**Inspection-class underwater ROV**

**Who needs it and why**
- A marine survey company with its own workshop builds these vehicles for its boats.
- Crews film the seabed, pipes and hulls where diving is slow or unsafe.

**Volume**
- 12 a year, built and repaired in that workshop.

**Use**
- Works down to 250 m in sea water of 2 to 25 °C; IP68.
- Holds station in a 0.5 m/s current from any side.
- One hour of ordinary inspection work per charge.
- Stays controllable in every direction with any one thruster dead.
- Floats level at any depth, and rises by itself if power fails.
- Live 1080p video; the view tilts at least 40° up and down.
- At least 5,000 lm of light, dimmable.
- Carries a 2 kg instrument low at the front.

**Size and handling**
- At most 750 mm long, 500 mm wide and 450 mm high, everything included.
- At most 35 kg in air, for two people to lift.
- Stands on a deck without a cradle.
- One lifting point on top, good for 900 N.
- Withstands a 400 N tether pull, from dead astern round to square abeam on either side, with no load on the cable's seal.

**Must fit what we own**
- Tether reels: 5 mm cable with one signal pair, too thin to power the vehicle.
- Chargers and spares for 29.6 V nominal.

**Safety and service**
- One switch, worked with a gloved hand, stops all propulsion.
- A flat battery is exchanged on board without opening the electronics.
- Any circuit board can be replaced with hand tools.

**Design reasoning**

**1. What 250 m, 0.5 m/s and one hour ask for**
- Pressure is 1,025 × 9.81 × 250 = 2.5 MPa. I size the housings with 300 m in mind.
- Drag from abeam: ½ × 1,025 × 0.5² × (0.67 × 0.39) × 1.2 = 40 N. The tether's drag comes on top.
- My first mass budget is 25 kg. With foam, cables and ballast the estimate grows to about 30 kg, so 900 N is three times the weight.
- The tether brings no power, so the energy travels on board.

**2. Two housings, one over the other**
- A single tube would need 390 mm for electronics and 342 mm for pack, fuse and cut-off. With dome, head and glands it passes 800 mm, against 750 allowed. Each battery change would also open the electronics.
- I stack two 100 mm tubes, the camera housing at 260 mm height and the battery at 150 mm. Foam above and battery and ballast below put the centre of buoyancy an estimated 61 mm over the centre of mass.

**3. Eight fixed thrusters**
- Six, with two for heave, would be lighter. With one heave thruster dead, the other pushes 45 N at 150 mm off centre and heels the vehicle by about 22°.
- Four level thrusters at 45° give surge, sway and yaw; four upright ones give heave, roll and pitch. Any three of each set still command all three motions.
- Each 85 mm propeller gives about 45 N at 0.5 N m and 3,500 rpm. The motor is rated for 0.4 N m continuously, or about 36 N. Level thrust is 4 × 36 × cos 45° = 102 N against 40 N of hull drag. Reversed propellers give less.
- The motors are bought, potted and flooded, so no shaft seal can fail. They drive directly and run in water-lubricated plastic bushes.
- Duct, base, cones and propellers are printed in PA12. At 96 thrusters a year no mould pays.

**4. A frame that neither rusts nor sinks**
- HDPE is lighter than water and needs no coating. Side plates, decks and skid plate are routed from 12 mm sheet and joined by M5 screws into tapped edges.
- The side plates are also the skids and bumpers. Their windows let the level thrusters' jets out.
- The decks leave a slot for the camera housing. The heave thrusters stand in open wells, 6 mm clear of their ducts.

**5. Keeping the lift off the foam**
- The eye screws to an 18 mm stainless rod through the float. The rod stands on a 20 mm aluminium bridge, whose two M8 screws enter barrel nuts in a 30 mm bulkhead of hard-anodised 6061-T6.
- Between the tubes the bulkhead is only 9 mm deep. As a free beam it sees 450 × 143 = 64 N m there, or 160 MPa, and 6061-T6 yields near 240 MPa. HDPE, 10 mm deep, would see 129 MPa and yields near 25 MPa.
- A plastic lining, 0.5 mm in each seat, keeps the tubes off the metal.
- The bridge clamps nothing, so the tube slides out under it.

**6. Housings for 2.5 MPa**
- The 6061 tubes have 5 mm walls, 4.5 mm at the seal seats: 2.5 × 50 / 4.5 = 28 MPa. Elastic collapse of a long tube is near 22 MPa of pressure.
- Two 3 mm O-rings seal each end. The 2.5 mm gap squeezes them by 17%.
- The acrylic dome sees 2.5 × 32 / (2 × 4) = 10 MPa. Its flange is bored only 60 mm at the face, so metal lies under the whole wall.
- Fourteen fittings enter the camera housing. Inside a 72 mm bore they would stand about 19 mm apart, too close for a socket. The rear therefore widens to a 118 mm head, with fittings at least 22 mm apart.
- That cap is 12 mm thick. Across its weakest diameter the bending stress is about 63 MPa, before the peaks at hole edges. The 10 mm battery cap, with its 24 mm hole, sees about the same.
- Tubes, flanges and caps are turned from stock and hard anodised. Both housings, the bulkhead and the lifting bridge have a zinc anode each.

**7. Power, stop and heat**
- Eight motors at 12 A, lamps and electronics take 99 A. Pack, cut-off and power connectors carry 120 A; the main fuse is 100 A.
- The 20 Ah pack lasts 20 / 15 = 1.33 h at an assumed 15 A.
- A wing switch on the rear crossbar works the solid-state cut-off.
- A wet pack can gas or burn, so a leak switch near the battery tube's floor opens the cut-off too.
- The speed controllers press through soft pads on a lid. An aluminium channel leads their heat into the head and the water.

**8. Holding a 5 mm tether**
- A clamp alone would have to hold 400 N on a soft jacket. I put 3¼ turns round a 50 mm drum first: 400 / e^(0.15 × 20.4) = 19 N is left for the grip. A slack loop follows, so the gland carries nothing.
- A bell mouth of 25 mm radius ends 9 mm astern of the side plates, so a tether pulled abeam clears them.
- Abeam, each M6 stud in the decks takes about 286 N: 4 MPa on 12 mm of HDPE.

**9. Level at every depth**
- The float is routed from closed-cell foam. Flooded bays underneath set its lift and trim.
- Air trapped in the aft bay would shrink with depth and upset the trim. An air way leads it to the middle bay, which vents round the lift rod.
- Stainless blocks and shot pouches, 3.7 kg in all, trim the vehicle to about 7 N light.

**10. Seeing**
- A USB camera tilts ±45° on a 0.25 N m servo. Camera and cradle need under 0.01 N m.
- Four 1,500 lm lamps stand apart from the lens, to limit backscatter.

**Making**
- Routed HDPE: frame, saddle, straps, tether bar.
- Turned 6061: tubes, flanges, caps, dome ring.
- Printed PA12: thruster bodies, brackets, camera pieces, thimble.
- Cut, sawn or folded aluminium: bulkhead, bridge, rails, tray, sled, heat sink.
- Bought: motors, dome, lamps, pack, computer, autopilot, connectors, glands.
- Ordered to our own layout: the power board.

**Cables**
- Thruster leads lie in open notches shut by washers, and in clips and hangers, clear of the propellers.
- All leads enter astern. Plugs or terminals join them to the boards.

**Assembly**
1. Build thrusters and lamp brackets; pass the leads through the rear cap.
2. Build the electronics on the head, test them, close both housings and vacuum-test.
3. Join bulkhead, side plates and decks; fit the saddle, camera housing and bridge.
4. Fit thrusters and leads, then battery housing, tether anchor and skid plate.
5. Add lamps, ballast and float; trim in sea water.

**Service**
- Battery: pull two plugs, undo three screws, draw flange, sled and pack out astern, then unplug the pack and unscrew it from its sled.
- Boards: lift off the float, undo the lock screws at both ends, draw out the dome flange, unplug the camera and its servo, slacken the strap, and slide the tube forward.

**Check against the brief**
- 250 m, IP68: tubes and caps met by calculation, with 28 and 63 MPa against about 240 MPa; dome, foam and connectors to be tested.
- Size: met, 669 × 448 × 392 mm.
- 35 kg: about 30 kg estimated; to be weighed.
- 0.5 m/s current: missed at 250 m if it reaches up to the boat. The tether adds ½ × 1,025 × 0.5² × (0.005 × 250) × 1.2 = 192 N, half of it here: 40 + 96 = 136 N against 102 N. Two of the four level propellers always run in reverse; if those give half, 51 + 25 = 76 N are left. A clump weight on its own line must hold the tether 25 m off, for 40 + 19 = 59 N. From a quarter the hull shows 0.79 m of width, for 47 + 19 = 66 N, and only two propellers push, one in reverse: 36 + 18 = 54 N. That is missed, so the pilot must turn the bow to the current; to be tested with the tether out. If the buyer can't work so, it needs stronger thrusters.
- One hour: 80 minutes estimated; to be tested, also at 2 °C, where the pack gives less. Full ahead lasts only about 23 minutes.
- One thruster dead: met by layout; control to be tested.
- Level, and rising without power: to be tested at trimming.
- Video, ±45° tilt and 6,000 lm: met.
- 2 kg instrument: open. 3.2 kg of wet ballast can make way, but only about 1 kg of it lies at the front; an instrument heavier than that in water tips the nose down unless ballast moves aft. The model has no mount yet, and the spare lamp lead lies coiled in its place. Trim to be worked out, then tested.
- Standing on deck: met, on the side plates.
- 900 N lift: met by calculation. The weakest point is the bulkhead between the tubes, with 160 MPa against about 240 MPa. A proof lift comes before first use.
- 400 N tether pull: to be tested, above all the printed bell and its two bolts, which press on the HDPE bar with about 9 MPa.
- 5 mm tether and 29.6 V: met.
- Stop switch and battery exchange: met.
- Board exchange: met for whole boards; a single speed controller is soldered to the power board, so they are changed together. Changing a thruster, though, means opening the camera housing and unsoldering a plug.
- 25 °C water: controllers at about 60 °C estimated; to be tested.
- 12 a year: met, without moulds.
- Open: 99 A lies close to the 100 A fuse, which may blow in a long run at full power. The controllers' current limit must come down to the motors' rated load: 8 × 9.6 + 3 = 80 A.
- Leak in the battery housing: the leak switch is to be tested wet. Once it has opened the cut-off, the crew must haul the vehicle in, for a flooded housing takes on about 10 N against 7 N of lift. It doesn't rise by itself then, and two pouches must come off to add about 5 N; a false alarm ends the dive. The pack's poles stay live in the water even then, so the vehicle must lie on open deck, shut and clear of people, until it has stayed cold. The boat sees only that the vehicle has gone dead, as in any power failure, so each one is handled as a leak.

**To do next**

All five hold up the release.
1. Trim in sea water and proof-lift.
2. Try the leak switch wet.
3. Work out the clump weight and its line from the tether's drag and the boat's winch; the model that follows has neither.
4. Draw the instrument's mount, settle the ballast and lower the current limit.
5. Ask the buyer about turning the bow to the current.

design.py (build123d, millimetres) builds the pieces and their assembly, and ends with product, the parts list, where each made piece names the folder of its shop programs. Its other words: bodies: what moves as one, the first standing still; joins: how the copies of a body hold; joints: a tree, each at 0 in the pose drawn; cables: drawn only; order: each copy with the way it comes from, and how far; show: about six seconds of the product at work; yearly: how many are made in a year; spec: the ratings, loads, sizes and flows of such a product; drives: what moves each axis; tools: tool points with their payload; balances: it walks, flies, swims or balances. Part 1 of 4:

FILE: design.py
"""Inspection-class ROV: open HDPE frame, foam float, eight flooded thrusters, camera housing over battery housing.
x is to port, y aft, z up; the nose points to -y."""
import functools
import math

from build123d import *


# Frame
SHEET = 12
HALF_IN = 207                       # inner face of each side plate
PLATE_HALF, PLATE_TOP = 330, 380
POST, MID_POST, WEB = 28, 28, 38
LOW_WINDOW, TOP_WINDOW = (44, 228), (280, 354)
WEB_TOP, WINDOW_R, EDGE_R = 75, 8, 3
TOP_DROP, TOP_RUN, TOE_RISE, TOE_RUN = 26, 80, 46, 80
DECK_Z = 238
DECK_TOP = DECK_Z + SHEET
DECK_SCREWS = (-290, -230, -62, 0, 62, 230, 290)
SLOT_HALF = 52                      # the camera housing lies between the two decks
SLOT_WIDE, SLOT_STEP = 61, (108, 120)   # the slot widens astern for the housing's head
SKID_Z = 6
SKID_TOP = SKID_Z + SHEET
BAR_Y, BAR_W, SPINE_HALF, MIDDLE_HALF, GUSSET, SKID_R = 232, 40, 45, 82, 24, 12
SKID_SCREWS = (-241, -223, -50, 0, 50, 223, 241)
POST_SCREWS = [(y, z) for y in (-8, 8) for z in (175, 222)]
FRAME_THREAD, FRAME_DRILL = 22, 26  # tapped and drilled depth of the holes in the plates' edges
PRESS = 0.08                        # interference of the bushes in their reamed seats
PLAY = 0.3                          # across a printed seat
CLEAR = {2: 2.4, 2.5: 2.9, 3: 3.4, 4: 4.5, 5: 5.5, 6: 6.6, 8: 9}
PITCH = {2: 0.4, 2.5: 0.45, 3: 0.5, 4: 0.7, 5: 0.8, 6: 1, 8: 1.25, 10: 1.5, 24: 1.5}

# Float; its tail repeats its nose
FLOAT_HALF_W, FLOAT_HALF_L, FLOAT_H, NOSE_START = 205, 320, 122, 215
FLOAT_TOP = DECK_TOP + FLOAT_H
SCOOP_DEPTH, SCOOP_HALF, NOSE_FULL, SCOOP_FULL = 28, 125, 0.6, 0.8
FLOAT_EDGE_R, FLOAT_FOOT_R, FLOAT_CORNER_R, ARCH_R = 6, 5, 8, 53
WELL_X, WELL_Y, WELL_R = 150, 141, 61
KNOB_X, KNOB_Y, KNOB_RECESS, KNOB_SINK, STUD_HOLE, STUD_L = 74, 204, 30, 10, 8, 140
EYE_RECESS, EYE_SINK, EYE_HOLE, RECESS_R = 38, 16, 22, 2
BAY_WALL, BAY_DEPTH, END_BAY_DEPTHS, END_BAY, BAY_R = 16, 90, (6, 72), (220, 282), 12   # flooded bays underneath; those fore and aft set the trim
AIR_WAY_W, AIR_WAY = 24, (KNOB_Y - BAY_WALL, END_BAY[0])   # level with the aft bay's roof, it lets that bay's air into the deep one, which vents round the lift rod

# Housings
TUBE_D, TUBE_WALL, SEAT_D, SEAT_L = 100, 5, 91, 30
CAMERA_Z, BATTERY_Z = 260, 150
ARCH_Z = CAMERA_Z - DECK_TOP                      # axis of the float's tunnel, over its underside
CAMERA_FRONT, BATTERY_FRONT = -276, -228          # outer faces of the front flanges
CAMERA_TUBE_L, BATTERY_TUBE_L = 390, 400
COLLAR, SPIGOT, SPIGOT_D = 12, 28, 90.9
FLANGE_BORE = 72
GROOVES, GROOVE_D, GROOVE_W = (11, 19), 86, 4.15  # for O-rings 86 x 3, from the collar's shoulder
FACE_RING, FACE_CORD, FACE_GROOVE_W, FACE_GROOVE_DEEP = 76, 2, 2.7, 1.55
PRY_X, PRY_W = 46, 3                              # two screwdriver slots between collar and tube
LOCK_AT, CAMERA_LOCKS, BATTERY_LOCKS = 5, (90, 210, 330), (30, 150, 270)   # radial screws from the tube's end
CAP_PCD, CAP_ANGLES, LIP_PCD, LIP_ANGLES = 90, (30, 90, 150, 210, 270, 330), 79, (45, 135, 225, 315)
CAP_T, RING_T, DOME_FLANGE, DOME_R, DOME_WALL = 10, 3, 7, 34, 4   # for 300 m of water
DOME_SEAT_T, DOME_SEAT_D = 4, 66                  # the ledge under the dome's wall, and the bore behind it
# The camera housing ends in a wider head, so that a spanner turns each of its fourteen fittings
HEAD_D, HEAD_COLLAR, HEAD_BORE, HEAD_MOUTH, HEAD_MOUTH_L, HEAD_RING, HEAD_PCD, HEAD_CAP_T = 118, 28, 66, 90, 22, 94, 108, 12
CAMERA_REAR = CAMERA_FRONT + COLLAR + CAMERA_TUBE_L + HEAD_COLLAR
BATTERY_REAR = BATTERY_FRONT + BATTERY_TUBE_L + 2 * COLLAR
PORT_OUTER, PORT_INNER, BATTERY_PORT_R, SOCKET_AT = 40, 18, 29, (0, 16)   # the caps' ports

# Cradles
SADDLE_Y, SADDLE_T, BULKHEAD_T, SADDLE_Z, SADDLE_HALF = -170, 20, 30, 160, 95
STRAP_X, STRAP_WALL, STRAP_DROP, STRAP_FOOT, STRAP_HALF = 62, 10, CAMERA_Z - DECK_TOP, 40, 70
STRAP_R, LINER_T, STRAP_GAP = 51.6, 2, 2          # the straps' feet stand clear, so that their screws squeeze the liners whatever the sheet and the tube measure
BRIDGE_X, BRIDGE_HALF, BRIDGE_TOP, BRIDGE_BOSS = 64, 74, 70, 14
BRIDGE_NUT, SADDLE_NUT = (8, 16, BRIDGE_X, 210), (5, 10, STRAP_X, 217)   # barrel nuts: thread, diameter, x, z
LANE_X, LANE_W, LANES, SADDLE_LANE = 78, 11, (182, 174, 166), 218   # open notches, into which the finished leads are laid
KEEPER_X, KEEPER = 90, (5.3, 30, 1.5)             # a penny washer shuts each notch
LIFT_ROD_D, LIFT_THREAD = 18, 16
BULKHEAD_WINDOW = (138, 68, 38)                   # middle, length, height
SEAT_LINING = 0.5                                 # plastic between the tubes and the bulkhead's metal

# Two rails, screwed to flats on the head and bolted through the decks, set the camera housing's roll and length
HEAD_FLAT, RAIL_W, RAIL_H, RAIL_L = 57, 14, 2 * STRAP_DROP, 85
RAIL_SETBACK = 1                                  # from the head's face, so that the cap, which overhangs the flats, seats on the head alone
RAIL_SCREWS, RAIL_BOLTS, RAIL_DRILL, RAIL_THREAD = (7, 18), (52, 78), 8.5, 7.4   # screws and bolts: ahead of the head's face

# Clips and hangers under the decks keep the thrusters' leads out of the propellers
HEAVE_LEAD_R, HEAVE_RUN, HEAVE_LANE = 62, 46, 203   # a heave thruster's lead: down beside its duct, inboard along that y, and from the aft ones astern at that height
CLIP_W, CLIP_T, CLIP_ARM, WELL_CLIP_Y, RUN_CLIP_X = 9.5, 1.2, 10, 72, 106
HANGER_Y, HANGER_W, HANGER_T, HANGER_FOOT, HANGER_SCREW, HANGER_SLIT, HANGER_BOSS = 150, 15, 10, 4, 13, 4.5, 4

# Tether anchor
TETHER_D, TETHER_TURNS, TETHER_PITCH = 5, 3.25, 5.4
THIMBLE_Y, THIMBLE_R, THIMBLE_H, THIMBLE_FLARE, THIMBLE_LIP, THIMBLE_SINK, THIMBLE_BASE = 278, 25, 54, 5, 3, 10, 15
FAIRLEAD_Y, FAIRLEAD_BORE, FAIRLEAD_D, FAIRLEAD_ENTRY = 314, 8, 80, 4   # y of its throat; its mouth lies astern of float and side plates
TETHER_BAR, TETHER_BAR_Y, TETHER_BOLT = (168, 70), 265, (72, 268)

# Thrusters: the axis is z, the nose points to +z, the foot to +x, and z = 0 is the middle of the foot
DUCT_R, BORE_R, DUCT_FRONT, DUCT_BACK, FOOT_R = 55, 44, 31, -19, HALF_IN - WELL_X
FOOT_PITCH, HUB_R, PROP_R, BLADES, PROP_PITCH = 20, 23, 42.5, 3, 66
BASE_BACK, BASE_FRONT, NOSE_L, TAIL_L = 23, 38, 42, 42
ARM_ANGLES, ARM_T, LUG_W, LUG_R, LUG_Z = (45, 135, 225, 315), 3.6, 8, (41, 51), (18, 28)
SHAFT_D, BUSH_D, BUSH_L, BUSH_FLANGE, POST_D = 5, 7, 6, (11, 1), 12
STATOR_Z, STATOR_R, ROTOR_R, ROTOR_Z = (8, 21), 14.5, 18.5, (2, 22)
LEAD_R, LEAD_ANGLE, NOSE_SCREW_R, PROP_SCREW_R = 11.5, 45, 16.5, 9.5
LIFT_Z = 262                                       # heave thrusters' feet
VECTOR_X, VECTOR_Y, VECTOR_ANGLE, VECTOR_Z = 134, 256, 45, DECK_Z - FOOT_R

# Lamps and ballast
LAMP_D, BEZEL_D, BEZEL_L, LAMP_L, LAMP_LIFT, LAMP_CLAMP = 26, 34, 8, 46, 21, 20
LAMP_SCREWS = (14, 22)                             # behind the lens
OUTER_LAMP_Y, OUTER_LAMP_Z, INNER_LAMP_X, INNER_LAMP_Y = -330, 157, 86, -261
SWITCH_Y = -INNER_LAMP_Y                           # the main switch stands in a lamp's bracket on the rear crossbar
# 29.7 litres against 29: level, 7 N light in sea water, and the centre of buoyancy 61 mm over that of mass.
# The ballast is stainless steel: two blocks and six pouches of shot, 3.7 kg in air and 3.2 kg in sea water.
BLOCK_X, BLOCK_Y, BLOCK_SIZE = 168, 0, (68, 86, 26)
BLOCK_SLOT, BLOCK_BOLTS, BLOCK_EDGE_R = 20, (-22, 22), 7
TIE_W, TIE_T, TIE_HOLE, RAIL_TIES, BLOCK_TIES = 3.6, 1.2, 4.5, (-203, 203), (166, 178)   # cable ties: y round the port rail, and x over the side blocks
TAIL_BOW, TAIL_TIP = (-26, -54, 48), (-48, -86, 54)        # a tie's loose end, from the bar's edge
DRAPED, LYING, POUCH_R = (30, 24, 38), (60, 4, 32), 13     # soft weights: width, overhang, height over the bar
DRAPED_AT, LYING_AT = [(190, -1), (159, -1), (-188, -1)], [(-141, -1), (175, 1), (-175, 1)]   # x, and which bar

MIN, MID, MAX = Align.MIN, Align.CENTER, Align.MAX
UP, DOWN = (MID, MID, MIN), (MID, MID, MAX)


def polar(r, angle):
    return r * math.cos(math.radians(angle)), r * math.sin(math.radians(angle))


def facing(at, way, x_dir=None):
    """A place whose z points that way."""
    return Plane(at, x_dir=x_dir, z_dir=way).location


def scoop(x):
    """1 on the centre line, 0 outside the scoop round the dome."""
    return math.cos(math.pi / 2 * min(abs(x) / SCOOP_HALF, 1)) ** 2


def turned(points):
    """A half section (radius, z) to revolve about z."""
    with BuildSketch(Plane.XZ) as section:
        Polygon(*points, align=None)
    return section.sketch


def drilled(d, depth, thread=None):
    """A blind hole that runs to -z, with the drill's point; a thread is drawn at its major diameter."""
    core = d - PITCH[d] if thread else d
    mouth = [(d / 2, 0), (d / 2, -thread), (core / 2, -thread)] if thread else [(d / 2, 0)]
    with BuildPart() as hole:
        revolve(turned([(0, 0), *mouth, (core / 2, -depth), (0, -depth - 0.3 * core)]), Axis.Z)
    return hole.part


def countersunk(depth, d=3):
    """Hole for an ISO 10642 screw whose head lies on z = 0."""
    rim, bore = {3: 3.4, 4: 4.5}[d], CLEAR[d] / 2
    with BuildPart() as hole:
        revolve(turned([(0, 1), (rim + 1, 1), (bore, bore - rim), (bore, -depth), (0, -depth)]), Axis.Z)
    return hole.part


def on_thruster_foot(place):
    """The four screw places on a thruster's foot; their z points away from it."""
    return [place * facing((FOOT_R, *polar(FOOT_PITCH / 2, a)), (1, 0, 0)) for a in (0, 90, 180, 270)]


def vector_place(sx, sy):
    nose = polar(1, 90 - VECTOR_ANGLE)
    return facing((sx * VECTOR_X, sy * VECTOR_Y, VECTOR_Z), (-sx * nose[1], sy * nose[0], 0), (0, 0, 1))


def heave_place(sx, sy):
    return facing((sx * WELL_X, sy * WELL_Y, LIFT_Z), (0, 0, 1), (sx, 0, 0))


# ---------------------------------------------------------------- frame and float

def side_outline():
    """Side plate, flat: its x is the vehicle's y, its y the height."""
    top, low = PLATE_TOP, 0
    with BuildSketch() as outline:
        half = [(PLATE_HALF - TOE_RUN, low), (PLATE_HALF, TOE_RISE), (PLATE_HALF, top - TOP_DROP), (PLATE_HALF - TOP_RUN, top)]
        Polygon(*half, *[(-u, v) for u, v in half[::-1]], align=None)
        for height, radius in ((low, 60), (TOE_RISE, 25), (top - TOP_DROP, 32), (top, 200)):
            fillet([v for v in outline.vertices() if abs(v.Y - height) < 1e-3 and any(abs(abs(v.X) - u) < 1e-3 for u, _ in half)], radius)
    return outline.sketch


def side_windows():
    inner, (z0, z1), (z2, z3) = PLATE_HALF - POST, LOW_WINDOW, TOP_WINDOW
    web_foot = WEB_TOP + z3 - z2
    with BuildSketch() as windows:
        Polygon((MID_POST / 2, z0), (inner - 46, z0), (inner, z0 + 26), (inner, z1), (MID_POST / 2, z1), align=None)
        Polygon((web_foot + WEB, z2), (inner, z2), (inner, z3 - 14), (inner - 46, z3), (WEB_TOP + WEB, z3), align=None)
        mirror(about=Plane.YZ)
        Polygon((-web_foot, z2), (web_foot, z2), (WEB_TOP, z3), (-WEB_TOP, z3), align=None)
        fillet(windows.vertices(), WINDOW_R)
    return windows.sketch


SIDE_HOLES = {
    CLEAR[5]: [(y, DECK_Z + SHEET / 2) for y in DECK_SCREWS] + [(y, SKID_Z + SHEET / 2) for y in SKID_SCREWS],
    CLEAR[4]: POST_SCREWS + [(y, SKID_Z + SHEET / 2) for y in RAIL_TIES],
    CLEAR[3]: [(s * WELL_Y + u, LIFT_Z + v) for s in (-1, 1) for u, v in (polar(FOOT_PITCH / 2, a) for a in (0, 90, 180, 270))]
    + [(OUTER_LAMP_Y + k, OUTER_LAMP_Z) for k in LAMP_SCREWS]}


def make_side_plate():
    with BuildPart() as plate:
        extrude(side_outline(), SHEET, dir=(0, 0, 1))
        extrude(side_windows(), SHEET, dir=(0, 0, 1), mode=Mode.SUBTRACT)
        fillet([e for face in plate.faces().filter_by(Plane.XY) for e in face.edges()], EDGE_R)
        for d, places in SIDE_HOLES.items():
            with Locations(*places):
                Hole(d / 2, SHEET)
    return plate.part


def wells(sides=(-1, 1)):
    with BuildSketch() as plan:
        with Locations(*[(sx * (WELL_X + WELL_R), sy * WELL_Y) for sx in sides for sy in (-1, 1)]):
            SlotCenterToCenter(2 * WELL_R, 2 * WELL_R)
    return plan.sketch


def deck_outline():
    """Port deck; its ends follow the float's scoop. Turned over it is the starboard one."""
    end, sweep_x = FLOAT_HALF_L + 2, 112
    inner = lambda x: end - SCOOP_DEPTH * scoop(x) - 2
    with BuildSketch() as outline:
        Polygon((SLOT_HALF, -inner(SLOT_HALF)), (sweep_x, -end), (HALF_IN, -end), (HALF_IN, end), (sweep_x, end), (SLOT_WIDE, inner(SLOT_WIDE)),
                (SLOT_WIDE, SLOT_STEP[1]), (SLOT_HALF, SLOT_STEP[0]), align=None)
        fillet([v for v in outline.vertices() if abs(v.X - sweep_x) < 1e-3], 100)
        fillet([v for v in outline.vertices() if v.X < SLOT_WIDE + 1], 6)
        add(wells((1,)), mode=Mode.SUBTRACT)
    return outline.sketch


RAIL_HOLES = [(HEAD_FLAT + RAIL_W / 2, CAMERA_REAR - y) for y in RAIL_BOLTS]
DECK_HOLES = {
    CLEAR[3]: [(p.position.X, p.position.Y) for sy in (-1, 1) for p in on_thruster_foot(vector_place(1, sy))],
    CLEAR[5]: [(STRAP_X, SADDLE_Y), *RAIL_HOLES],
    CLEAR[6]: [TETHER_BOLT],
    CLEAR[8]: [(BRIDGE_X, 0)]}
DECK_STUDS = [(KNOB_X, -KNOB_Y), (KNOB_X, KNOB_Y)]   # M6
HEAVE_DROP_X = WELL_X + polar(HEAVE_LEAD_R, LEAD_ANGLE)[0]
DECK_CLIPS = [clip for s in (-1, 1) for clip in ((HEAVE_DROP_X, s * WELL_CLIP_Y, -1, 0), (RUN_CLIP_X, s * HEAVE_RUN, 0, -s))]   # the lead's x and y, and the way to the screw
CLIP_HOLES = [(x + CLIP_ARM * u, y + CLIP_ARM * v) for x, y, u, v in DECK_CLIPS] + [(LANE_X, HANGER_Y + s * HANGER_SCREW) for s in (-1, 1)]   # M4
DECK_EDGE = [facing((HALF_IN, y, SHEET / 2), (1, 0, 0)) for y in DECK_SCREWS]


def make_deck():
    with BuildPart() as deck:
        extrude(deck_outline(), SHEET, dir=(0, 0, 1))
        for d, places in {**DECK_HOLES, 6: DECK_STUDS, 4: CLIP_HOLES}.items():
            with Locations(*places):
                Hole(d / 2, SHEET)
        with Locations(*DECK_EDGE):
            add(drilled(5, FRAME_DRILL, FRAME_THREAD), mode=Mode.SUBTRACT)
    return deck.part


def skid_outline():
    """Three crossbars on one spine; the middle bar carries the block weights."""
    near, far, wing = BAR_Y - BAR_W / 2, BAR_Y + BAR_W / 2, MIDDLE_HALF + GUSSET
    quarter = [(HALF_IN, wing), (HALF_IN - GUSSET, MIDDLE_HALF), (SPINE_HALF, MIDDLE_HALF), (SPINE_HALF, near), (HALF_IN, near), (HALF_IN, far)]
    half = [(x, -y) for x, y in quarter[::-1]] + quarter
    with BuildSketch() as outline:
        Polygon(*half, *[(-x, y) for x, y in half[::-1]], align=None)
        fillet([v for v in outline.vertices() if abs(v.X) < HALF_IN - 1], SKID_R)
    return outline.sketch


def skid_windows():
    with BuildSketch() as windows:   # drains under the battery housing
        with Locations((-55, 0), (55, 0)):
            RectangleRounded(86, 110, SKID_R)
    return windows.sketch


SKID_HOLES = {CLEAR[3]: [(s * INNER_LAMP_X, INNER_LAMP_Y + k) for s in (-1, 1) for k in LAMP_SCREWS] + [(0, SWITCH_Y - k) for k in LAMP_SCREWS],
              TIE_HOLE: [(s * x, BLOCK_Y + end * (BLOCK_SIZE[1] + TIE_T) / 2) for s in (-1, 1) for x in BLOCK_TIES for end in (-1, 1)]}
BLOCK_HOLES = [(s * (BLOCK_X - BLOCK_SLOT), BLOCK_Y + v) for s in (-1, 1) for v in BLOCK_BOLTS]   # M6
SKID_EDGE = [facing((s * HALF_IN, y, SHEET / 2), (s, 0, 0)) for s in (-1, 1) for y in SKID_SCREWS]


def make_skid_plate():
    with BuildPart() as skid:
        extrude(skid_outline(), SHEET, dir=(0, 0, 1))
        extrude(skid_windows(), SHEET, dir=(0, 0, 1), mode=Mode.SUBTRACT)
        for d, places in {**SKID_HOLES, 6: BLOCK_HOLES}.items():
            with Locations(*places):
                Hole(d / 2, SHEET)
        with Locations(*SKID_EDGE):
            add(drilled(5, FRAME_DRILL, FRAME_THREAD), mode=Mode.SUBTRACT)
    return skid.part


def nose_section(x):
    reach = FLOAT_HALF_L - SCOOP_DEPTH * scoop(x) - NOSE_START
    full = NOSE_FULL + (SCOOP_FULL - NOSE_FULL) * scoop(x)
    crown, toe = (NOSE_START, FLOAT_H), (NOSE_START + reach, 0)
    with BuildSketch(Plane.YZ.offset(x)) as section:
        with BuildLine():
            Bezier(crown, (NOSE_START + full * reach, FLOAT_H), (toe[0], full * FLOAT_H), toe)
            Polyline(toe, (NOSE_START, 0), crown)
        make_face()
    return section.sketch


def float_bays():
    """Plans of the deep bays between the wells, and of the shallow ones under nose and tail."""
    across = 2 * (FLOAT_HALF_W - BAY_WALL)
    with BuildSketch() as deep:
        Rectangle(2 * (WELL_X - WELL_R - BAY_WALL), 2 * (KNOB_Y - BAY_WALL))
        Rectangle(across, 2 * (WELL_Y - WELL_R - BAY_WALL))
        fillet(deep.vertices(), BAY_R)
    with BuildSketch() as shallow:
        with Locations(*[(0, s * sum(END_BAY) / 2) for s in (-1, 1)]):
            RectangleRounded(across, END_BAY[1] - END_BAY[0], BAY_R)
    return deep.sketch, shallow.sketch


KNOBS = [(sx * KNOB_X, sy * KNOB_Y) for sy in (-1, 1) for sx in (-1, 1)]
RECESSES = [(KNOBS, KNOB_RECESS, RECESS_R), ([(0, 0)], EYE_RECESS, FLOAT_EDGE_R)]   # places, diameter, blend at the rim


@functools.cache
def float_skin():
    stations = 21
    with BuildPart() as foam:
        loft([nose_section(FLOAT_HALF_W * (2 * k / (stations - 1) - 1)) for k in range(stations)])
        mirror(about=Plane.XZ)
        Box(2 * FLOAT_HALF_W, 2 * NOSE_START, FLOAT_H, align=UP)
        extrude(wells(), 2 * FLOAT_H, both=True, mode=Mode.SUBTRACT)
        fillet([e for e in foam.edges().filter_by(Axis.Z) if abs(abs(e.center().X) - FLOAT_HALF_W) < 0.01 and abs(e.center().Y) < NOSE_START - 1], FLOAT_CORNER_R)
        rim = lambda p: p.Z > FLOAT_H - 0.01 and abs(p.Y) < NOSE_START - 0.5 or abs(p.X) > FLOAT_HALF_W - 0.01 and abs(p.Y) > NOSE_START + 1 and p.Z > 1
        fillet([e for e in foam.edges() if rim(e @ 0.5)], FLOAT_EDGE_R)
        with BuildSketch(Plane.XZ):
            with Locations((0, ARCH_Z - ARCH_R)):
                SlotCenterToCenter(2 * ARCH_R, 2 * ARCH_R, rotation=90)
        extrude(amount=FLOAT_HALF_L, both=True, mode=Mode.SUBTRACT)
        fillet([e for e in foam.edges() if all(abs((e @ t).X) < ARCH_R + 0.01 and abs((e @ t).Y) > END_BAY[1] - 10 for t in (0, 0.5, 1))], FLOAT_EDGE_R)
        fillet(foam.edges().group_by(Axis.Z)[0].filter_by(lambda e: max(abs((e @ t).X) for t in (0, 0.5, 1)) > ARCH_R + 0.01), FLOAT_FOOT_R)
    return foam.part


def make_float():
    with BuildPart() as foam:
        add(float_skin())
        deep, shallow = float_bays()
        extrude(deep, BAY_DEPTH, dir=(0, 0, 1), mode=Mode.SUBTRACT)
        for bay, depth in zip(shallow.faces().sort_by(Axis.Y), END_BAY_DEPTHS):
            extrude(bay, depth, dir=(0, 0, 1), mode=Mode.SUBTRACT)
        with Locations((0, AIR_WAY[0])):
            Box(AIR_WAY_W, AIR_WAY[1] - AIR_WAY[0], END_BAY_DEPTHS[1], align=(MID, MIN, MIN), mode=Mode.SUBTRACT)
        with Locations(*[(x, y, FLOAT_H) for x, y in KNOBS]):
            CounterBoreHole(STUD_HOLE / 2, KNOB_RECESS / 2, KNOB_SINK, FLOAT_H)
        with Locations((0, 0, FLOAT_H)):
            CounterBoreHole(EYE_HOLE / 2, EYE_RECESS / 2, EYE_SINK, FLOAT_H)
        for places, d, blend in RECESSES:
            on_rim = lambda p: p.Z > FLOAT_H - 1 and any(abs(math.dist((p.X, p.Y), c) - d / 2) < 0.01 for c in places)
            fillet([e for e in foam.edges() if on_rim(e @ 0.3) and on_rim(e @ 0.7)], blend)
    return foam.part


def cradle_outline(half, lining=0.0):
    """A cross member under the decks, flat: its y is the height. Both housings lie in it."""
    with BuildSketch() as outline:
        with Locations((0, SADDLE_Z)):
            Rectangle(2 * half, DECK_Z - SADDLE_Z, align=(MID, MIN))
        with Locations((0, CAMERA_Z), (0, BATTERY_Z)):
            Circle(TUBE_D / 2 + lining, mode=Mode.SUBTRACT)
    return outline.sketch


def saddle_outline():
    """The fore thrusters' leads are laid in from the sides."""
    with BuildSketch() as outline:
        add(cradle_outline(SADDLE_HALF))
        with Locations(*[(s * SADDLE_HALF, SADDLE_LANE) for s in (-1, 1)]):
            SlotCenterToCenter(2 * (SADDLE_HALF - LANE_X), LANE_W, mode=Mode.SUBTRACT)
    return outline.sketch


def bulkhead_outline():
    """The leads that run forward are laid in from below."""
    with BuildSketch() as outline:
        add(cradle_outline(HALF_IN, SEAT_LINING))
        with Locations(*[(s * LANE_X, SADDLE_Z) for s in (-1, 1)]):
            SlotCenterToCenter(2 * (LANES[0] - SADDLE_Z), LANE_W, rotation=90, mode=Mode.SUBTRACT)
    return outline.sketch


def bulkhead_windows():
    with BuildSketch() as windows:
        with Locations(*[(s * BULKHEAD_WINDOW[0], (SADDLE_Z + DECK_Z) / 2) for s in (-1, 1)]):
            RectangleRounded(*BULKHEAD_WINDOW[1:], WINDOW_R)
    return windows.sketch


def cradle_screws(thick):
    """The screws of a battery strap."""
    return [facing((s * STRAP_X, SADDLE_Z, thick / 2), (0, -1, 0)) for s in (-1, 1)]


def barrel_holes(nut, thick):
    """Places, diameter and depth of the cross holes for a pair of barrel nuts, and of their screws' holes from above."""
    size, d, x, z = nut
    return [([Pos(s * x, z, thick) for s in (-1, 1)], d, thick + 1),
            ([facing((s * x, DECK_Z, thick / 2), (0, 1, 0)) for s in (-1, 1)], CLEAR[size], DECK_Z - z + d)]


def barrel_nut(nut, length):
    """Lies below z = 0 with its thread along y; a screwdriver in its slot lines it up."""
    size, d = nut[:2]
    with BuildPart() as barrel:
        Cylinder((d - 0.1) / 2, length, align=DOWN)
        chamfer(barrel.edges().filter_by(GeomType.CIRCLE), BREAK)
        Box(1.2, d, 1.5, align=DOWN, mode=Mode.SUBTRACT)
        with Locations(facing((0, 0, -length / 2), (0, 1, 0))):
            Hole(size / 2)
    return barrel.part


SADDLE_KEEPERS = [facing((s * SADDLE_HALF, SADDLE_LANE + LANE_X - KEEPER_X, SADDLE_T / 2), (s, 0, 0)) for s in (-1, 1)]


def make_saddle():
    with BuildPart() as saddle:
        extrude(saddle_outline(), SADDLE_T, dir=(0, 0, 1))
        for places, d, depth in barrel_holes(SADDLE_NUT, SADDLE_T):
            with Locations(*places):
                add(drilled(d, depth), mode=Mode.SUBTRACT)
        with Locations(*cradle_screws(SADDLE_T), *SADDLE_KEEPERS):
            add(drilled(5, FRAME_DRILL, FRAME_THREAD), mode=Mode.SUBTRACT)
    return saddle.part


BULKHEAD_ENDS = [facing((s * HALF_IN, z, BULKHEAD_T / 2 + y), (s, 0, 0)) for s in (-1, 1) for y, z in POST_SCREWS]
KEEPER_HOLES = [facing((s * KEEPER_X, SADDLE_Z, BULKHEAD_T / 2), (0, -1, 0)) for s in (-1, 1)]
BULKHEAD_ANODE = Pos(-190, 199, BULKHEAD_T)


def make_bulkhead():   # between the middle posts; it takes the lifting load into the side plates
    with BuildPart() as bulkhead:
        extrude(bulkhead_outline(), BULKHEAD_T, dir=(0, 0, 1))
        extrude(bulkhead_windows(), BULKHEAD_T, dir=(0, 0, 1), mode=Mode.SUBTRACT)
        for places, d, depth in barrel_holes(BRIDGE_NUT, BULKHEAD_T):
            with Locations(*places):
                add(drilled(d, depth), mode=Mode.SUBTRACT)
        with Locations(*cradle_screws(BULKHEAD_T), *KEEPER_HOLES):
            add(drilled(5, FRAME_DRILL, FRAME_THREAD), mode=Mode.SUBTRACT)
        with Locations(*BULKHEAD_ENDS):
            add(drilled(4, FRAME_DRILL, FRAME_THREAD), mode=Mode.SUBTRACT)
        with Locations(BULKHEAD_ANODE):
            add(drilled(3, ANODE_DRILL, ANODE_THREAD), mode=Mode.SUBTRACT)
    return bulkhead.part


def make_seat_lining():   # plastic strip in each of the bulkhead's seats, drawn about the tube's axis
    with BuildPart() as lining:
        with BuildSketch():
            Circle(TUBE_D / 2 + SEAT_LINING)
            Circle(TUBE_D / 2, mode=Mode.SUBTRACT)
            with Locations((0, DECK_Z - CAMERA_Z)):
                Rectangle(2 * TUBE_D, TUBE_D, align=(MID, MIN), mode=Mode.SUBTRACT)
        extrude(amount=BULKHEAD_T)
    return lining.part


def strap_outline(boss=False):
    """An arch about the tube's axis. A strap's feet leave the clamp's gap; the lifting bridge stands on the decks and has a boss on its crown."""
    shoulder, (half, drop) = STRAP_FOOT - STRAP_DROP, (BRIDGE_HALF, STRAP_DROP) if boss else (STRAP_HALF, STRAP_DROP - STRAP_GAP)
    with BuildSketch() as outline:
        Circle(STRAP_R + STRAP_WALL)
        Rectangle(2 * half, 2 * shoulder)
        if boss:
            Rectangle(2 * BRIDGE_BOSS, BRIDGE_TOP, align=(MID, MIN))
        fillet([v for v in outline.vertices() if v.Y > 0 and abs(v.X) < half - 1 and v.Y < BRIDGE_TOP - 1], 4)
        with Locations((0, -drop)):
            Rectangle(4 * half, half, align=(MID, MAX), mode=Mode.SUBTRACT)
        Circle(STRAP_R, mode=Mode.SUBTRACT)
        Rectangle(2 * STRAP_R, 2 * STRAP_DROP, align=(MID, MAX), mode=Mode.SUBTRACT)
    return outline.sketch


STRAP_HOLES, BRIDGE_HOLES = ([facing((s * x, STRAP_FOOT - STRAP_DROP, SADDLE_T / 2), (0, 1, 0)) for s in (-1, 1)] for x in (STRAP_X, BRIDGE_X))
BRIDGE_BOSS_HOLE = facing((0, BRIDGE_TOP, SADDLE_T / 2), (0, 1, 0))
BRIDGE_ANODE, ANODE_DRILL, ANODE_THREAD = Pos(9, 62, SADDLE_T), 7.5, 6


def make_strap():
    with BuildPart() as strap:
        extrude(strap_outline(), SADDLE_T, dir=(0, 0, 1))
        with Locations(*STRAP_HOLES):
            Hole(CLEAR[5] / 2, STRAP_FOOT)
    return strap.part


def make_lifting_bridge():   # bolted for good into two barrel nuts; it clamps nothing, and the tube slides out under it
    with BuildPart() as bridge:
        extrude(strap_outline(True), SADDLE_T, dir=(0, 0, 1))
        with Locations(*BRIDGE_HOLES):
            Hole(CLEAR[8] / 2, STRAP_FOOT)
        with Locations(BRIDGE_BOSS_HOLE):
            Hole(8 / 2, BRIDGE_TOP - STRAP_R + 2)   # M8
        with Locations(BRIDGE_ANODE):
            add(drilled(3, ANODE_DRILL, ANODE_THREAD), mode=Mode.SUBTRACT)
    return bridge.part


def make_liner():   # rubber strip under each strap, squeezed by a fifth
    with BuildPart() as liner:
        with BuildSketch():
            Circle(STRAP_R)
            Circle(STRAP_R - LINER_T, mode=Mode.SUBTRACT)
            Rectangle(4 * STRAP_R, 2 * STRAP_R, align=(MID, MAX), mode=Mode.SUBTRACT)
        extrude(amount=SADDLE_T)
    return liner.part


RAIL_SEATS = [facing((RAIL_W - 0.2, -y, 0), (1, 0, 0)) for y in RAIL_SCREWS]
RAIL_BORES = [Pos(RAIL_W / 2, -y, RAIL_H / 2) for y in RAIL_BOLTS]


def make_head_rail():   # port rail, with the head's flat on x = 0; turned over it is the starboard one
    with BuildPart() as rail:
        with Locations((0, -RAIL_SETBACK)):
            Box(RAIL_W, RAIL_L, RAIL_H, align=(MIN, MAX, MID))
        with Locations(*RAIL_SEATS):
            add(countersunk(RAIL_W, 4), mode=Mode.SUBTRACT)
        with Locations(*RAIL_BORES):
            Hole(CLEAR[5] / 2, RAIL_H)
    return rail.part


LIFT_ROD_L = FLOAT_TOP - EYE_SINK - CAMERA_Z - BRIDGE_TOP
EYE_SHANK, EYE_THREAD, EYE_DRILL, RELIEF_D, RELIEF_W = 13, 16, 19, 6.2, 2


def make_lift_rod():   # M8 at both ends; bonded into the bridge, it stays when the eye comes off, and the foam bears no lift
    r = LIFT_ROD_D / 2
    with BuildPart() as rod:
        revolve(turned([(0, -LIFT_THREAD), (3, -LIFT_THREAD), (4, 1 - LIFT_THREAD), (4, -RELIEF_W), (RELIEF_D / 2, -RELIEF_W), (RELIEF_D / 2, 0),
                        (r - BREAK, 0), (r, BREAK), (r, LIFT_ROD_L - BREAK), (r - BREAK, LIFT_ROD_L), (0, LIFT_ROD_L)]), Axis.Z)
        with Locations((0, 0, LIFT_ROD_L)):
            add(drilled(8, EYE_DRILL, EYE_THREAD), mode=Mode.SUBTRACT)
    return rod.part


def make_eye():   # lifting eye bolt DIN 580 M8
    with BuildPart() as eye:
        with Locations(facing((0, 0, 18), (1, 0, 0))):
            Torus(14, 4)
        revolve(turned([(0, -EYE_SHANK), (3, -EYE_SHANK), (4, 1 - EYE_SHANK), (4, 0), (10, 0), (10, 5), (7, 7.5), (0, 7.5)]), Axis.Z)
    return eye.part


KNOB_D, KNOB_H, KNOB_THREAD, KNOB_STUD = 23, 13, 10, 25


def make_knob(male=False):   # six-lobed knob M6
    with BuildPart() as knob:
        with BuildSketch(Plane.XY.offset(4)) as star:
            Circle(KNOB_D / 2)
            with PolarLocations(KNOB_D / 2 + 1.6, 6):
                Circle(3.6, mode=Mode.SUBTRACT)
            fillet(star.vertices(), 1.5)
        extrude(amount=KNOB_H - 4)
        chamfer(knob.edges().group_by(Axis.Z)[-1], 0.8)
        Cylinder(8.5, 4, align=UP)
        if male:
            revolve(turned([*shank(6, KNOB_STUD), (3, 0), (0, 0)]), Axis.Z)
        else:
            Cylinder(3, KNOB_THREAD, align=UP, mode=Mode.SUBTRACT)
    return knob.part


# The anchor's pieces are drawn about the thimble's axis.
TETHER_R, THIMBLE_ARM = THIMBLE_R + TETHER_D / 2, THIMBLE_BASE + 0.5
GRIP_AT, GRIP_SIZE, GRIP_SCREW, GRIP_SQUEEZE = (48, -TETHER_R), (20, 40, 12), 12, 1
GRIP_SCREWS = [(GRIP_AT[0], GRIP_AT[1] + s * GRIP_SCREW) for s in (-1, 1)]
TETHER_BOLTS = [(s * TETHER_BOLT[0], TETHER_BOLT[1] - THIMBLE_Y) for s in (-1, 1)]
GRIPPED_Z = THIMBLE_ARM + (TETHER_D - GRIP_SQUEEZE) / 2
THROAT = facing((-TETHER_R, FAIRLEAD_Y - THIMBLE_Y, GRIPPED_Z + TETHER_TURNS * TETHER_PITCH), (0, 1, 0), (1, 0, 0))   # in line with the last turn
FAIRLEAD_BOLT, BAR_NUT = (-44, 10), (8, 9, 19, 1.5)   # the nut: barrel and its length, flange and its thickness
FAIRLEAD_FOOT = ARCH_R - 2   # the foot stands higher than the decks, so it keeps inside the float's tunnel


def tether_bar_outline():
    with BuildSketch() as outline:
        with Locations((0, TETHER_BAR_Y - THIMBLE_Y)):
            RectangleRounded(*TETHER_BAR, 6)
    return outline.sketch


def make_tether_bar():   # ties the decks' tails together and takes the tether's pull; with two knobs undone, it slides out astern
    with BuildPart() as bar:
        extrude(tether_bar_outline(), SHEET, dir=(0, 0, 1))
        with Locations((0, 0), FAIRLEAD_BOLT):
            Hole(CLEAR[6] / 2)
        with Locations(*TETHER_BOLTS):
            Hole(BAR_NUT[0] / 2)
        with Locations(*GRIP_SCREWS):
            Hole(5 / 2)   # M5
    return bar.part


def make_bar_nut():   # tee nut M6, driven into the bar from below; its prongs are left off
    barrel, length, flange_d, flange_t = BAR_NUT
    with BuildPart() as nut:
        Cylinder((barrel + PRESS) / 2, length, align=UP)
        Cylinder(flange_d / 2, flange_t, align=DOWN)
        Hole(6 / 2)
    return nut.part


def fairlead():
    """A bell mouth about z, with its throat on z = 0. It flares with the drum's radius and curls on past square, so that a pull from any side meets no edge."""
    bore, rim = FAIRLEAD_BORE / 2, FAIRLEAD_D / 2
    with BuildPart() as bell:
        with BuildSketch(Plane.XZ) as section:
            with Locations((bore + THIMBLE_R, 0)):
                Circle(THIMBLE_R)
            Rectangle(rim, 2 * THIMBLE_R, align=(MIN, MIN), mode=Mode.INTERSECT)
            with Locations((bore, 0)):
                Rectangle(rim - bore, FAIRLEAD_ENTRY, align=(MIN, MAX))
            fillet([v for v in section.vertices() if v.X > rim - 0.1 and v.Y > 1], 10)
            fillet(section.vertices().group_by(Axis.Y)[0].sort_by(Axis.X)[0], FAIRLEAD_ENTRY - 1)
        revolve(axis=Axis.Z)
    return bell.part


def make_tether_thimble():
    """The tether's turns on this drum leave a twentieth of its pull to the grip, wet as they are; the fairlead leads it out clear of the float."""
    wall = THROAT.position.Y
    with BuildPart() as thimble:
        with BuildSketch(Plane.XZ):
            Rectangle(THIMBLE_R + THIMBLE_FLARE, THIMBLE_H, align=(MIN, MIN))
            with Locations((THIMBLE_R + THIMBLE_FLARE, 0)):
                SlotOverall(2 * (THIMBLE_H - THIMBLE_LIP), 2 * THIMBLE_FLARE, rotation=90, mode=Mode.SUBTRACT)
        revolve(axis=Axis.Z)
        with BuildSketch() as base:
            Polygon((0, -THIMBLE_R), (0, wall), (-FAIRLEAD_FOOT, wall), (-FAIRLEAD_FOOT, -THIMBLE_R), align=None)
            fillet(base.vertices().group_by(Axis.X)[0].sort_by(Axis.Y)[0], 10)
            Circle(THIMBLE_R + THIMBLE_FLARE)
        extrude(amount=THIMBLE_BASE)
        with Locations(THROAT):
            add(fairlead())
        with BuildSketch() as arm:
            (x, y), (w, l, _) = GRIP_AT, GRIP_SIZE
            Polygon((0, 0), (0, -THIMBLE_R), (x - w / 2, y - l / 2), (x + w / 2, y - l / 2), (x + w / 2, y + l / 2), (THIMBLE_R, 0), align=None)
            fillet([v for v in arm.vertices() if v.X > THIMBLE_R + 1], 5)
        extrude(amount=THIMBLE_ARM)
        with Locations((0, 0, THIMBLE_H)):
            CounterBoreHole(CLEAR[6] / 2, 6.5, THIMBLE_SINK, THIMBLE_H)
        with PolarLocations(15.5, 6):
            Hole(10 / 2)   # lightening
        with Locations(FAIRLEAD_BOLT):
            Hole(CLEAR[6] / 2)
        with Locations(*GRIP_SCREWS):
            Hole(CLEAR[5] / 2)
    return thimble.part


def make_tether_grip():   # screwed down, it squeezes the tether's tail by a fifth
    with BuildPart() as grip:
        Box(*GRIP_SIZE, align=UP)
        fillet(grip.edges().filter_by(Axis.Z), 5)
        with BuildSketch(Plane.YZ):
            SlotOverall(2 * (TETHER_D - GRIP_SQUEEZE), TETHER_D + PLAY, rotation=90)
        extrude(amount=GRIP_SIZE[0], both=True, mode=Mode.SUBTRACT)
        fillet([e for e in grip.edges() if abs(e.center().Y) < TETHER_D and abs(e.center().X) > GRIP_SIZE[0] / 2 - 0.1 and 0.1 < e.center().Z < GRIP_SIZE[2] - 1], 2)
        with Locations(*[(0, s * GRIP_SCREW) for s in (-1, 1)]):
            Hole(CLEAR[5] / 2)
    return grip.part


# ---------------------------------------------------------------- thrusters

LUG_SCREWS = [facing((*polar(DUCT_R - 0.2, a), sum(LUG_Z) / 2), (*polar(1, a), 0)) for a in ARM_ANGLES]
LUG_FACES = [facing((*polar(LUG_R[1], a), sum(LUG_Z) / 2), (*polar(1, a), 0)) for a in ARM_ANGLES]
INSERT_D, INSERT_L = 4, 6
NOSE_SCREW_ANGLES, NOSE_WELL_D, NOSE_RIM = (135, 315), 6.4, 13   # the screws' wells open outward above that height, which leaves them a blunt rim
NOSE_SCREWS = [polar(NOSE_SCREW_R, a) for a in NOSE_SCREW_ANGLES]
PROP_SCREWS = [(s * PROP_SCREW_R, 0) for s in (-1, 1)]
CONE_WALL, NOSE_SEAT, PROP_BACK, LEAD_OUT = 2.5, 6, -1, 53
LEAD_D, LAMP_LEAD_D, CORE_D = 6.5, 5, 6.5   # 3 x 1.5 mm2, 3 x 0.5 mm2 and 1 x 10 mm2


def cone(z, length, wall=0.0):
    """Half section of a fairing cone that stands on z; a negative length points it astern."""
    r, tip = HUB_R - wall, z + length - math.copysign(wall, length)
    with BuildSketch(Plane.XZ) as section:
        with BuildLine():
            Bezier((r, z), (r, z + 0.55 * (tip - z)), (0.4 * r, tip), (0, tip))
            Polyline((0, tip), (0, z), (r, z))
        make_face()
    return section.sketch


def make_duct():
    """Nozzle with its foot, and the tail cone on four vanes."""
    lip, tail = DUCT_FRONT - 4.5, PROP_BACK - 1.5
    with BuildPart() as duct:
        with BuildSketch(Plane.XZ):
            with BuildLine():
                throat = Line((BORE_R, DUCT_BACK), (BORE_R, 14))
                bell = TangentArc(throat @ 1, (DUCT_R - 8.5, lip + 1.5), tangent=(0, 1))
                ThreePointArc(bell @ 1, (DUCT_R - 4.5, DUCT_FRONT), (DUCT_R, lip))
                Line((DUCT_R, lip), (DUCT_R, 14))
                TangentArc((DUCT_R, 14), (BORE_R + 3, DUCT_BACK), tangent=(0, -1))
                Line((BORE_R + 3, DUCT_BACK), throat @ 0)
            make_face()
        revolve(axis=Axis.Z)
        with BuildSketch(Plane.YZ.offset(BORE_R + 1)):
            RectangleRounded(FOOT_PITCH + 5, FOOT_PITCH + 5, 5, rotation=45)
        extrude(amount=FOOT_R - BORE_R - 1)
        with BuildSketch(Plane.XY.offset(DUCT_BACK + 1)):
            Rectangle(2 * BORE_R + 2, 2)
            Rectangle(2, 2 * BORE_R + 2)
        extrude(amount=12)
        revolve(cone(tail, -TAIL_L), Axis.Z)
        revolve(cone(tail, -TAIL_L, CONE_WALL), Axis.Z, mode=Mode.SUBTRACT)
        with Locations((0, 0, tail - TAIL_L)):
            Cylinder(2, 10, mode=Mode.SUBTRACT)   # drain
        with BuildSketch(Plane.XY.offset(LUG_Z[0])):
            with PolarLocations(LUG_R[1] + PLAY / 2, 4, ARM_ANGLES[0]):
                Rectangle(12, LUG_W + 0.4, align=(MAX, MID))
        extrude(amount=DUCT_FRONT, mode=Mode.SUBTRACT)
        with Locations(*LUG_SCREWS):
            add(countersunk(6), mode=Mode.SUBTRACT)
        with Locations(*on_thruster_foot(Location())):
            Hole(INSERT_D / 2, INSERT_L + 1.5)   # for M3 inserts
    return duct.part


def make_thruster_base():
    """Hub with the bearing tube, on four streamlined arms."""
    post = (POST_D - PLAY) / 2
    with BuildPart() as base:
        with BuildSketch(Plane.YZ.offset(HUB_R - 2), mode=Mode.PRIVATE) as root:
            with Locations((0, (BASE_BACK + BASE_FRONT) / 2)):
                Ellipse(ARM_T / 2 + 0.4, (BASE_FRONT - BASE_BACK) / 2 - 0.5)
        with BuildSketch(Plane.YZ.offset(LUG_R[0] + 1), mode=Mode.PRIVATE) as tip:
            with Locations((0, sum(LUG_Z) / 2)):
                Ellipse(ARM_T / 2, (LUG_Z[1] - LUG_Z[0]) / 2 - 0.5)
        arm = loft([root.sketch, tip.sketch], mode=Mode.PRIVATE)
        with PolarLocations(0, 4, ARM_ANGLES[0]):
            add(arm)
            with Locations((LUG_R[0], 0, LUG_Z[0])):
                Box(LUG_R[1] - LUG_R[0], LUG_W, LUG_Z[1] - LUG_Z[0], align=(MIN, MID, MIN))
        revolve(turned([(BUSH_D / 2, STATOR_Z[0] - 1), (post - 0.5, STATOR_Z[0] - 1), (post, STATOR_Z[0] - 0.5), (post, STATOR_Z[1]), (7.5, STATOR_Z[1]), (7.5, BASE_BACK),
                        (HUB_R, BASE_BACK), (HUB_R, BASE_FRONT), (BUSH_D / 2, BASE_FRONT)]), Axis.Z)
        with Locations((-POST_D / 2, 0, STATOR_Z[1])):
            Box(2 - PLAY, 2 - PLAY, 6, align=DOWN)   # key for the stator
        with BuildSketch(Plane.XY.offset(BASE_FRONT)):
            Circle(HUB_R - CONE_WALL)
            Circle(7, mode=Mode.SUBTRACT)
            with Locations(*NOSE_SCREWS):
                Circle(4.5, mode=Mode.SUBTRACT)
        extrude(amount=-10, mode=Mode.SUBTRACT)
        with Locations((*polar(LEAD_R, LEAD_ANGLE), BASE_FRONT)):
            Hole(LEAD_D / 2 + 0.3, BASE_FRONT - STATOR_Z[1])
        with Locations(*[(x, y, BASE_FRONT) for x, y in NOSE_SCREWS]):
            Hole(2.3 / 2, 10)
        with Locations(*LUG_FACES):
            Hole(INSERT_D / 2, INSERT_L + 1.5)
    return base.part

def make_nose_cone():
    with BuildPart() as room:
        revolve(cone(BASE_FRONT, NOSE_L, CONE_WALL), Axis.Z)
        with Locations(*[(x, y, BASE_FRONT) for x, y in NOSE_SCREWS]):
            Cylinder(4.8, NOSE_L, align=UP, mode=Mode.SUBTRACT)
    with BuildPart() as nose:
        revolve(cone(BASE_FRONT, NOSE_L), Axis.Z)
        add(room.part, mode=Mode.SUBTRACT)
        with BuildSketch(Plane.XY.offset(BASE_FRONT + 2)):   # two lips centre it in the base
            Circle(HUB_R - CONE_WALL - 0.2)
            Circle(HUB_R - CONE_WALL - 1.7, mode=Mode.SUBTRACT)
            Rectangle(4 * HUB_R, 24, rotation=LEAD_ANGLE, mode=Mode.INTERSECT)
        extrude(amount=-4)
        with BuildSketch(Plane.XY.offset(BASE_FRONT + 2)):
            Circle(HUB_R - 1.5)
            Circle(HUB_R - CONE_WALL - 1.7, mode=Mode.SUBTRACT)
        extrude(amount=-2)
        with Locations(*[(x, y, BASE_FRONT + NOSE_SEAT) for x, y in NOSE_SCREWS]):
            Cylinder(NOSE_WELL_D / 2, NOSE_L, align=UP, mode=Mode.SUBTRACT)
            Hole(CLEAR[3] / 2, NOSE_SEAT)
        with BuildSketch(Plane.XY.offset(BASE_FRONT + NOSE_RIM)):
            with PolarLocations(NOSE_SCREW_R, len(NOSE_SCREWS), NOSE_SCREW_ANGLES[0]):
                Rectangle(HUB_R, NOSE_WELL_D, align=(MIN, MID))
        extrude(amount=NOSE_L, mode=Mode.SUBTRACT)
        with BuildSketch(Plane((*polar(8, LEAD_ANGLE), LEAD_OUT - 15), x_dir=(0, 0, 1), z_dir=(*polar(1, LEAD_ANGLE), 0))):
            SlotCenterToCenter(30, LEAD_D + 1)
        extrude(amount=HUB_R, mode=Mode.SUBTRACT)
    return nose.part


def propeller(hand):
    """Three blades of even pitch on a cup that fits over the rotor."""
    middle = 10
    with BuildPart() as screw:
        sections = []
        for r, chord, thick in ((HUB_R - 7, 26, 3.6), (30, 34, 2.8), (PROP_R + 0.5, 28, 1.8)):
            with BuildSketch(Plane.YZ.offset(r), mode=Mode.PRIVATE) as section:
                with Locations((0, middle)):
                    Ellipse(chord / 2, thick / 2, rotation=hand * math.degrees(math.atan(PROP_PITCH / (2 * math.pi * max(r, HUB_R)))))
            sections.append(section.sketch)
        blade = loft(sections, mode=Mode.PRIVATE)
        with Locations((0, 0, PROP_BACK)):
            Cylinder(HUB_R, ROTOR_Z[1] - PROP_BACK, align=UP)
        with PolarLocations(0, BLADES, 60):
            add(blade)
        Cylinder(PROP_R, 4 * middle + 20, mode=Mode.INTERSECT)
        with Locations((0, 0, ROTOR_Z[0])):
            Cylinder(ROTOR_R + 0.2, ROTOR_Z[1], align=UP, mode=Mode.SUBTRACT)
        chamfer(screw.edges().group_by(Axis.Z)[-1].sort_by(SortBy.RADIUS)[0], 0.6)
        with Locations(*[(x, y, ROTOR_Z[0]) for x, y in PROP_SCREWS], (0, PROP_SCREW_R, ROTOR_Z[0]), (0, -PROP_SCREW_R, ROTOR_Z[0])):
            Hole(CLEAR[3] / 2, 4)
    return screw.part


def make_right_propeller():
    return propeller(1)


def make_left_propeller():
    return propeller(-1)


def make_stator():   # nine wound arms, potted
    with BuildPart() as stator:
        with BuildSketch(Plane.XY.offset(STATOR_Z[0])):
            Circle(STATOR_R)
            with PolarLocations(STATOR_R, 9, LEAD_ANGLE + 20):
                Rectangle(11, 1.2, mode=Mode.SUBTRACT)
            Circle(POST_D / 2, mode=Mode.SUBTRACT)
            with Locations((-POST_D / 2, 0)):
                Rectangle(2, 2, mode=Mode.SUBTRACT)
        extrude(amount=STATOR_Z[1] - STATOR_Z[0])
    return stator.part


ROTOR_END = STATOR_Z[0] - 1 - BUSH_FLANGE[1] - 0.1
COLLAR_Z, COLLAR_D, COLLAR_L, SHAFT_FLAT = BASE_FRONT + BUSH_FLANGE[1] + 0.1, 10, 6, 2.2


def make_rotor():   # steel bell with twelve magnets, on its shaft
    r, tip = SHAFT_D / 2 - 0.025, COLLAR_Z + COLLAR_L + 2
    with BuildPart() as rotor:
        revolve(turned([(0, ROTOR_Z[0]), (ROTOR_R, ROTOR_Z[0]), (ROTOR_R, ROTOR_Z[1]), (ROTOR_R - 1.5, ROTOR_Z[1]), (ROTOR_R - 1.5, ROTOR_END), (r, ROTOR_END), (r, tip - 0.5), (r - 0.5, tip), (0, tip)]), Axis.Z)
        with PolarLocations(STATOR_R + 0.4, 12):
            with Locations((0, 0, STATOR_Z[0])):
                Box(2.4, 6, STATOR_Z[1] - STATOR_Z[0], align=(MIN, MID, MIN))
        with Locations((SHAFT_FLAT, 0, COLLAR_Z + COLLAR_L / 2)):
            Box(2, SHAFT_D, 4, align=(MIN, MID, MID), mode=Mode.SUBTRACT)
        with Locations(*[(x, y, ROTOR_END) for x, y in PROP_SCREWS]):
            Hole(3 / 2, 5)
    return rotor.part


def make_bush():   # flanged plastic sleeve 5 x 7 x 6, water lubricated
    with BuildPart() as bush:
        Cylinder(BUSH_FLANGE[0] / 2, BUSH_FLANGE[1], align=UP)
        Cylinder((BUSH_D + PRESS) / 2, BUSH_L, align=DOWN)
        Hole(SHAFT_D / 2 + 0.01)
    return bush.part


def make_collar():   # DIN 705 A, 5 mm
    with BuildPart() as collar:
        Cylinder(COLLAR_D / 2, COLLAR_L, align=UP)
        Hole(SHAFT_D / 2)
        with Locations(facing((COLLAR_D / 2, 0, COLLAR_L / 2), (1, 0, 0))):
            Cylinder(3 / 2, COLLAR_D / 2, align=DOWN, mode=Mode.SUBTRACT)
    return collar.part


CLIP_R, HANGER_PINCH = LEAD_D / 2 + CLIP_T, facing((HANGER_W / 2, 0, LANES[2] - DECK_Z - 8), (1, 0, 0))


def make_lead_clip():   # P-clip, as shut on its lead, which runs along y under z = 0
    with BuildPart() as clip:
        with BuildSketch(Plane.XZ):
            Rectangle(CLIP_ARM + CLIP_W / 2, 2 * CLIP_T, align=(MIN, MAX))
            with Locations((0, -CLIP_R)):
                Circle(CLIP_R)
                Circle(LEAD_D / 2, mode=Mode.SUBTRACT)
        extrude(amount=CLIP_W / 2, both=True)
        with Locations((CLIP_ARM, 0)):
            Hole(CLEAR[4] / 2)
    return clip.part


def make_lead_hanger():
    """A fork under the deck. The leads that run astern are pushed up into its seats, and a screw across its mouth pinches them."""
    tip = HANGER_PINCH.position.Z - HANGER_T / 2
    with BuildPart() as hanger:
        with BuildSketch(Plane.XZ):
            Rectangle(HANGER_W, -tip, align=(MID, MAX))
            with Locations((-HANGER_W / 2, tip)):
                Rectangle(HANGER_BOSS, HANGER_T, align=(MAX, MIN))
            with Locations((0, tip)):
                SlotOverall(2 * (-tip - HANGER_T), HANGER_SLIT, rotation=90, mode=Mode.SUBTRACT)
            for z, d in zip((HEAVE_LANE, *LANES), (LEAD_D, LEAD_D, LEAD_D, LAMP_LEAD_D)):
                with Locations((0, z - DECK_Z)):
                    Circle(d / 2, mode=Mode.SUBTRACT)
        extrude(amount=HANGER_T / 2, both=True)
        with BuildSketch():
            RectangleRounded(HANGER_W, 2 * HANGER_SCREW + 12, 4)
        extrude(amount=-HANGER_FOOT)
        fillet([e for e in hanger.edges().filter_by(Axis.X) if abs(e.center().Z + HANGER_FOOT) < 0.01 and abs(e.center().Y) < HANGER_T], 3)
        with Locations(*[(0, s * HANGER_SCREW) for s in (-1, 1)]):
            Hole(CLEAR[4] / 2)
        with Locations(HANGER_PINCH):
            Hole(CLEAR[3] / 2, HANGER_W / 2)
            Hole(2.3 / 2)
    return hanger.part


# ---------------------------------------------------------------- lamps and ballast

CLAMP_SCREW, CLAMP_EAR, LAMP_PORT = LAMP_D / 2 + 6, 6, 5.5


def make_lamp():
    """The beam runs to +z from the lens at z = 0; two cable ports lie astern."""
    r, big = LAMP_D / 2, BEZEL_D / 2
    with BuildPart() as lamp:
        revolve(turned([(0, -4), (big - 4, -4), (big - 4, 0), (big - 1, 0), (big, -1), (big, -BEZEL_L), (r, -BEZEL_L), (r, 3 - LAMP_L), (r - 3, -LAMP_L), (0, -LAMP_L)]), Axis.Z)
        with Locations(*[(0, s * LAMP_PORT, -LAMP_L) for s in (-1, 1)]):
            Cylinder(3.5, LAMP_PORT, align=DOWN)
    return lamp.part


def make_lamp_lens():
    with BuildPart() as lens:
        with Locations((0, 0, -1)):
            Cylinder(BEZEL_D / 2 - 4, 3, align=DOWN)
    return lens.part


def make_power_switch():   # its wing is turned with a gloved hand
    r, big = LAMP_D / 2, BEZEL_D / 2
    with BuildPart() as switch:
        revolve(turned([(0, 0), (big - 1, 0), (big, -1), (big, -BEZEL_L), (r, -BEZEL_L), (r, 3 - LAMP_L), (r - 3, -LAMP_L), (3.5, -LAMP_L), (3.5, -LAMP_L - LAMP_PORT), (0, -LAMP_L - LAMP_PORT)]), Axis.Z)
        with BuildSketch():
            SlotOverall(BEZEL_D - 4, 7)
        extrude(amount=16)
        fillet(switch.edges().group_by(Axis.Z)[-1], 2)
    return switch.part


def make_lamp_bracket():
    """A slit ring on a foot, which points to +x."""
    r = LAMP_D / 2
    with BuildPart() as bracket:
        with BuildSketch(Plane.XY.offset(-BEZEL_L)) as plan:
            Circle(r + 3)
            Polygon((-CLAMP_EAR, 0), (0, -r - 3), (LAMP_LIFT, -CLAMP_SCREW - 5), (LAMP_LIFT, CLAMP_SCREW + 5), (-CLAMP_EAR, CLAMP_SCREW + 5), align=None)
            fillet([v for v in plan.vertices() if v.X < 0 and v.Y > CLAMP_SCREW], 1.5)
            Circle(r, mode=Mode.SUBTRACT)
            Rectangle(1.5, 2 * LAMP_D, align=(MID, MIN), mode=Mode.SUBTRACT)
        extrude(amount=-LAMP_CLAMP)
        with Locations(facing((-CLAMP_EAR, CLAMP_SCREW, -BEZEL_L - LAMP_CLAMP / 2), (-1, 0, 0))):
            Hole(CLEAR[3] / 2, CLAMP_EAR)
            Hole(2.3 / 2, 18)
        with Locations(*[facing((LAMP_LIFT, 0, -k), (1, 0, 0)) for k in LAMP_SCREWS]):
            Hole(2.3 / 2, LAMP_LIFT - r + 1)
    return bracket.part


def make_block_weight():   # a diver's belt weight
    with BuildPart() as block:
        Box(*BLOCK_SIZE, align=UP)
        fillet(block.edges(), BLOCK_EDGE_R)
        with BuildSketch():
            with Locations((-BLOCK_SLOT, 0), (BLOCK_SLOT, 0)):
                SlotCenterToCenter(BLOCK_BOLTS[1] - BLOCK_BOLTS[0] + 8, CLEAR[6], rotation=90)
        extrude(amount=BLOCK_SIZE[2], mode=Mode.SUBTRACT)
    return block.part


def pouch(width, overhang, height):
    """Stainless steel shot in mesh, on a crossbar whose outer top edge runs along x; y points outward."""
    with BuildPart() as bag:
        with Locations((0, -BAR_W, -SHEET)):
            Box(width, BAR_W + overhang, SHEET + height, align=(MID, MIN, MIN))
        fillet(bag.edges(), POUCH_R)
        Box(2 * width, 2 * BAR_W, 2 * SHEET, align=(MID, MAX, MAX), mode=Mode.SUBTRACT)
    return bag.part


def pouch_tie(width, overhang, height):
    with BuildPart() as tie:
        for grow, mode in ((TIE_T, Mode.ADD), (0, Mode.SUBTRACT)):
            with BuildSketch(Plane.YZ) as loop:
                with Locations((-BAR_W - grow, -SHEET - grow)):
                    Rectangle(BAR_W + overhang + 2 * grow, SHEET + height + 2 * grow, align=(MIN, MIN))
                fillet([v for v in loop.vertices() if v.Y > 0], POUCH_R + grow)
                fillet([v for v in loop.vertices().group_by(Axis.Y)[0] if v.X > 0], min(overhang, POUCH_R) + grow)
            extrude(amount=TIE_W / 2, both=True, mode=mode)
    return tie.part


def cable_tie(width, height, radius):
    """Drawn tight round a block that stands on z = 0 and has round top edges; the head lies on top, at the +y end."""
    with BuildPart() as tie:
        for grow, mode in ((TIE_T, Mode.ADD), (0, Mode.SUBTRACT)):
            with BuildSketch(Plane.YZ) as loop:
                with Locations((0, -grow)):
                    Rectangle(width + 2 * grow, height + 2 * grow, align=(MID, MIN))
                fillet(loop.vertices().group_by(Axis.Y)[-1], radius + grow)
            extrude(amount=TIE_W / 2, both=True, mode=mode)
        with Locations((0, width / 2 - radius, height + TIE_T / 2)):
            Box(TIE_W + 2.4, 6, 4, align=(MID, MAX, MIN))
    return tie.part


# ---------------------------------------------------------------- pressure housings
# Each end is drawn with the flange's outer face on z = 0, z pointing out of the tube and y up.

CAP_HOLES, HEAD_HOLES = ([polar(pcd / 2, a) for a in CAP_ANGLES] for pcd in (CAP_PCD, HEAD_PCD))
LIP_HOLES = [polar(LIP_PCD / 2, a) for a in LIP_ANGLES]
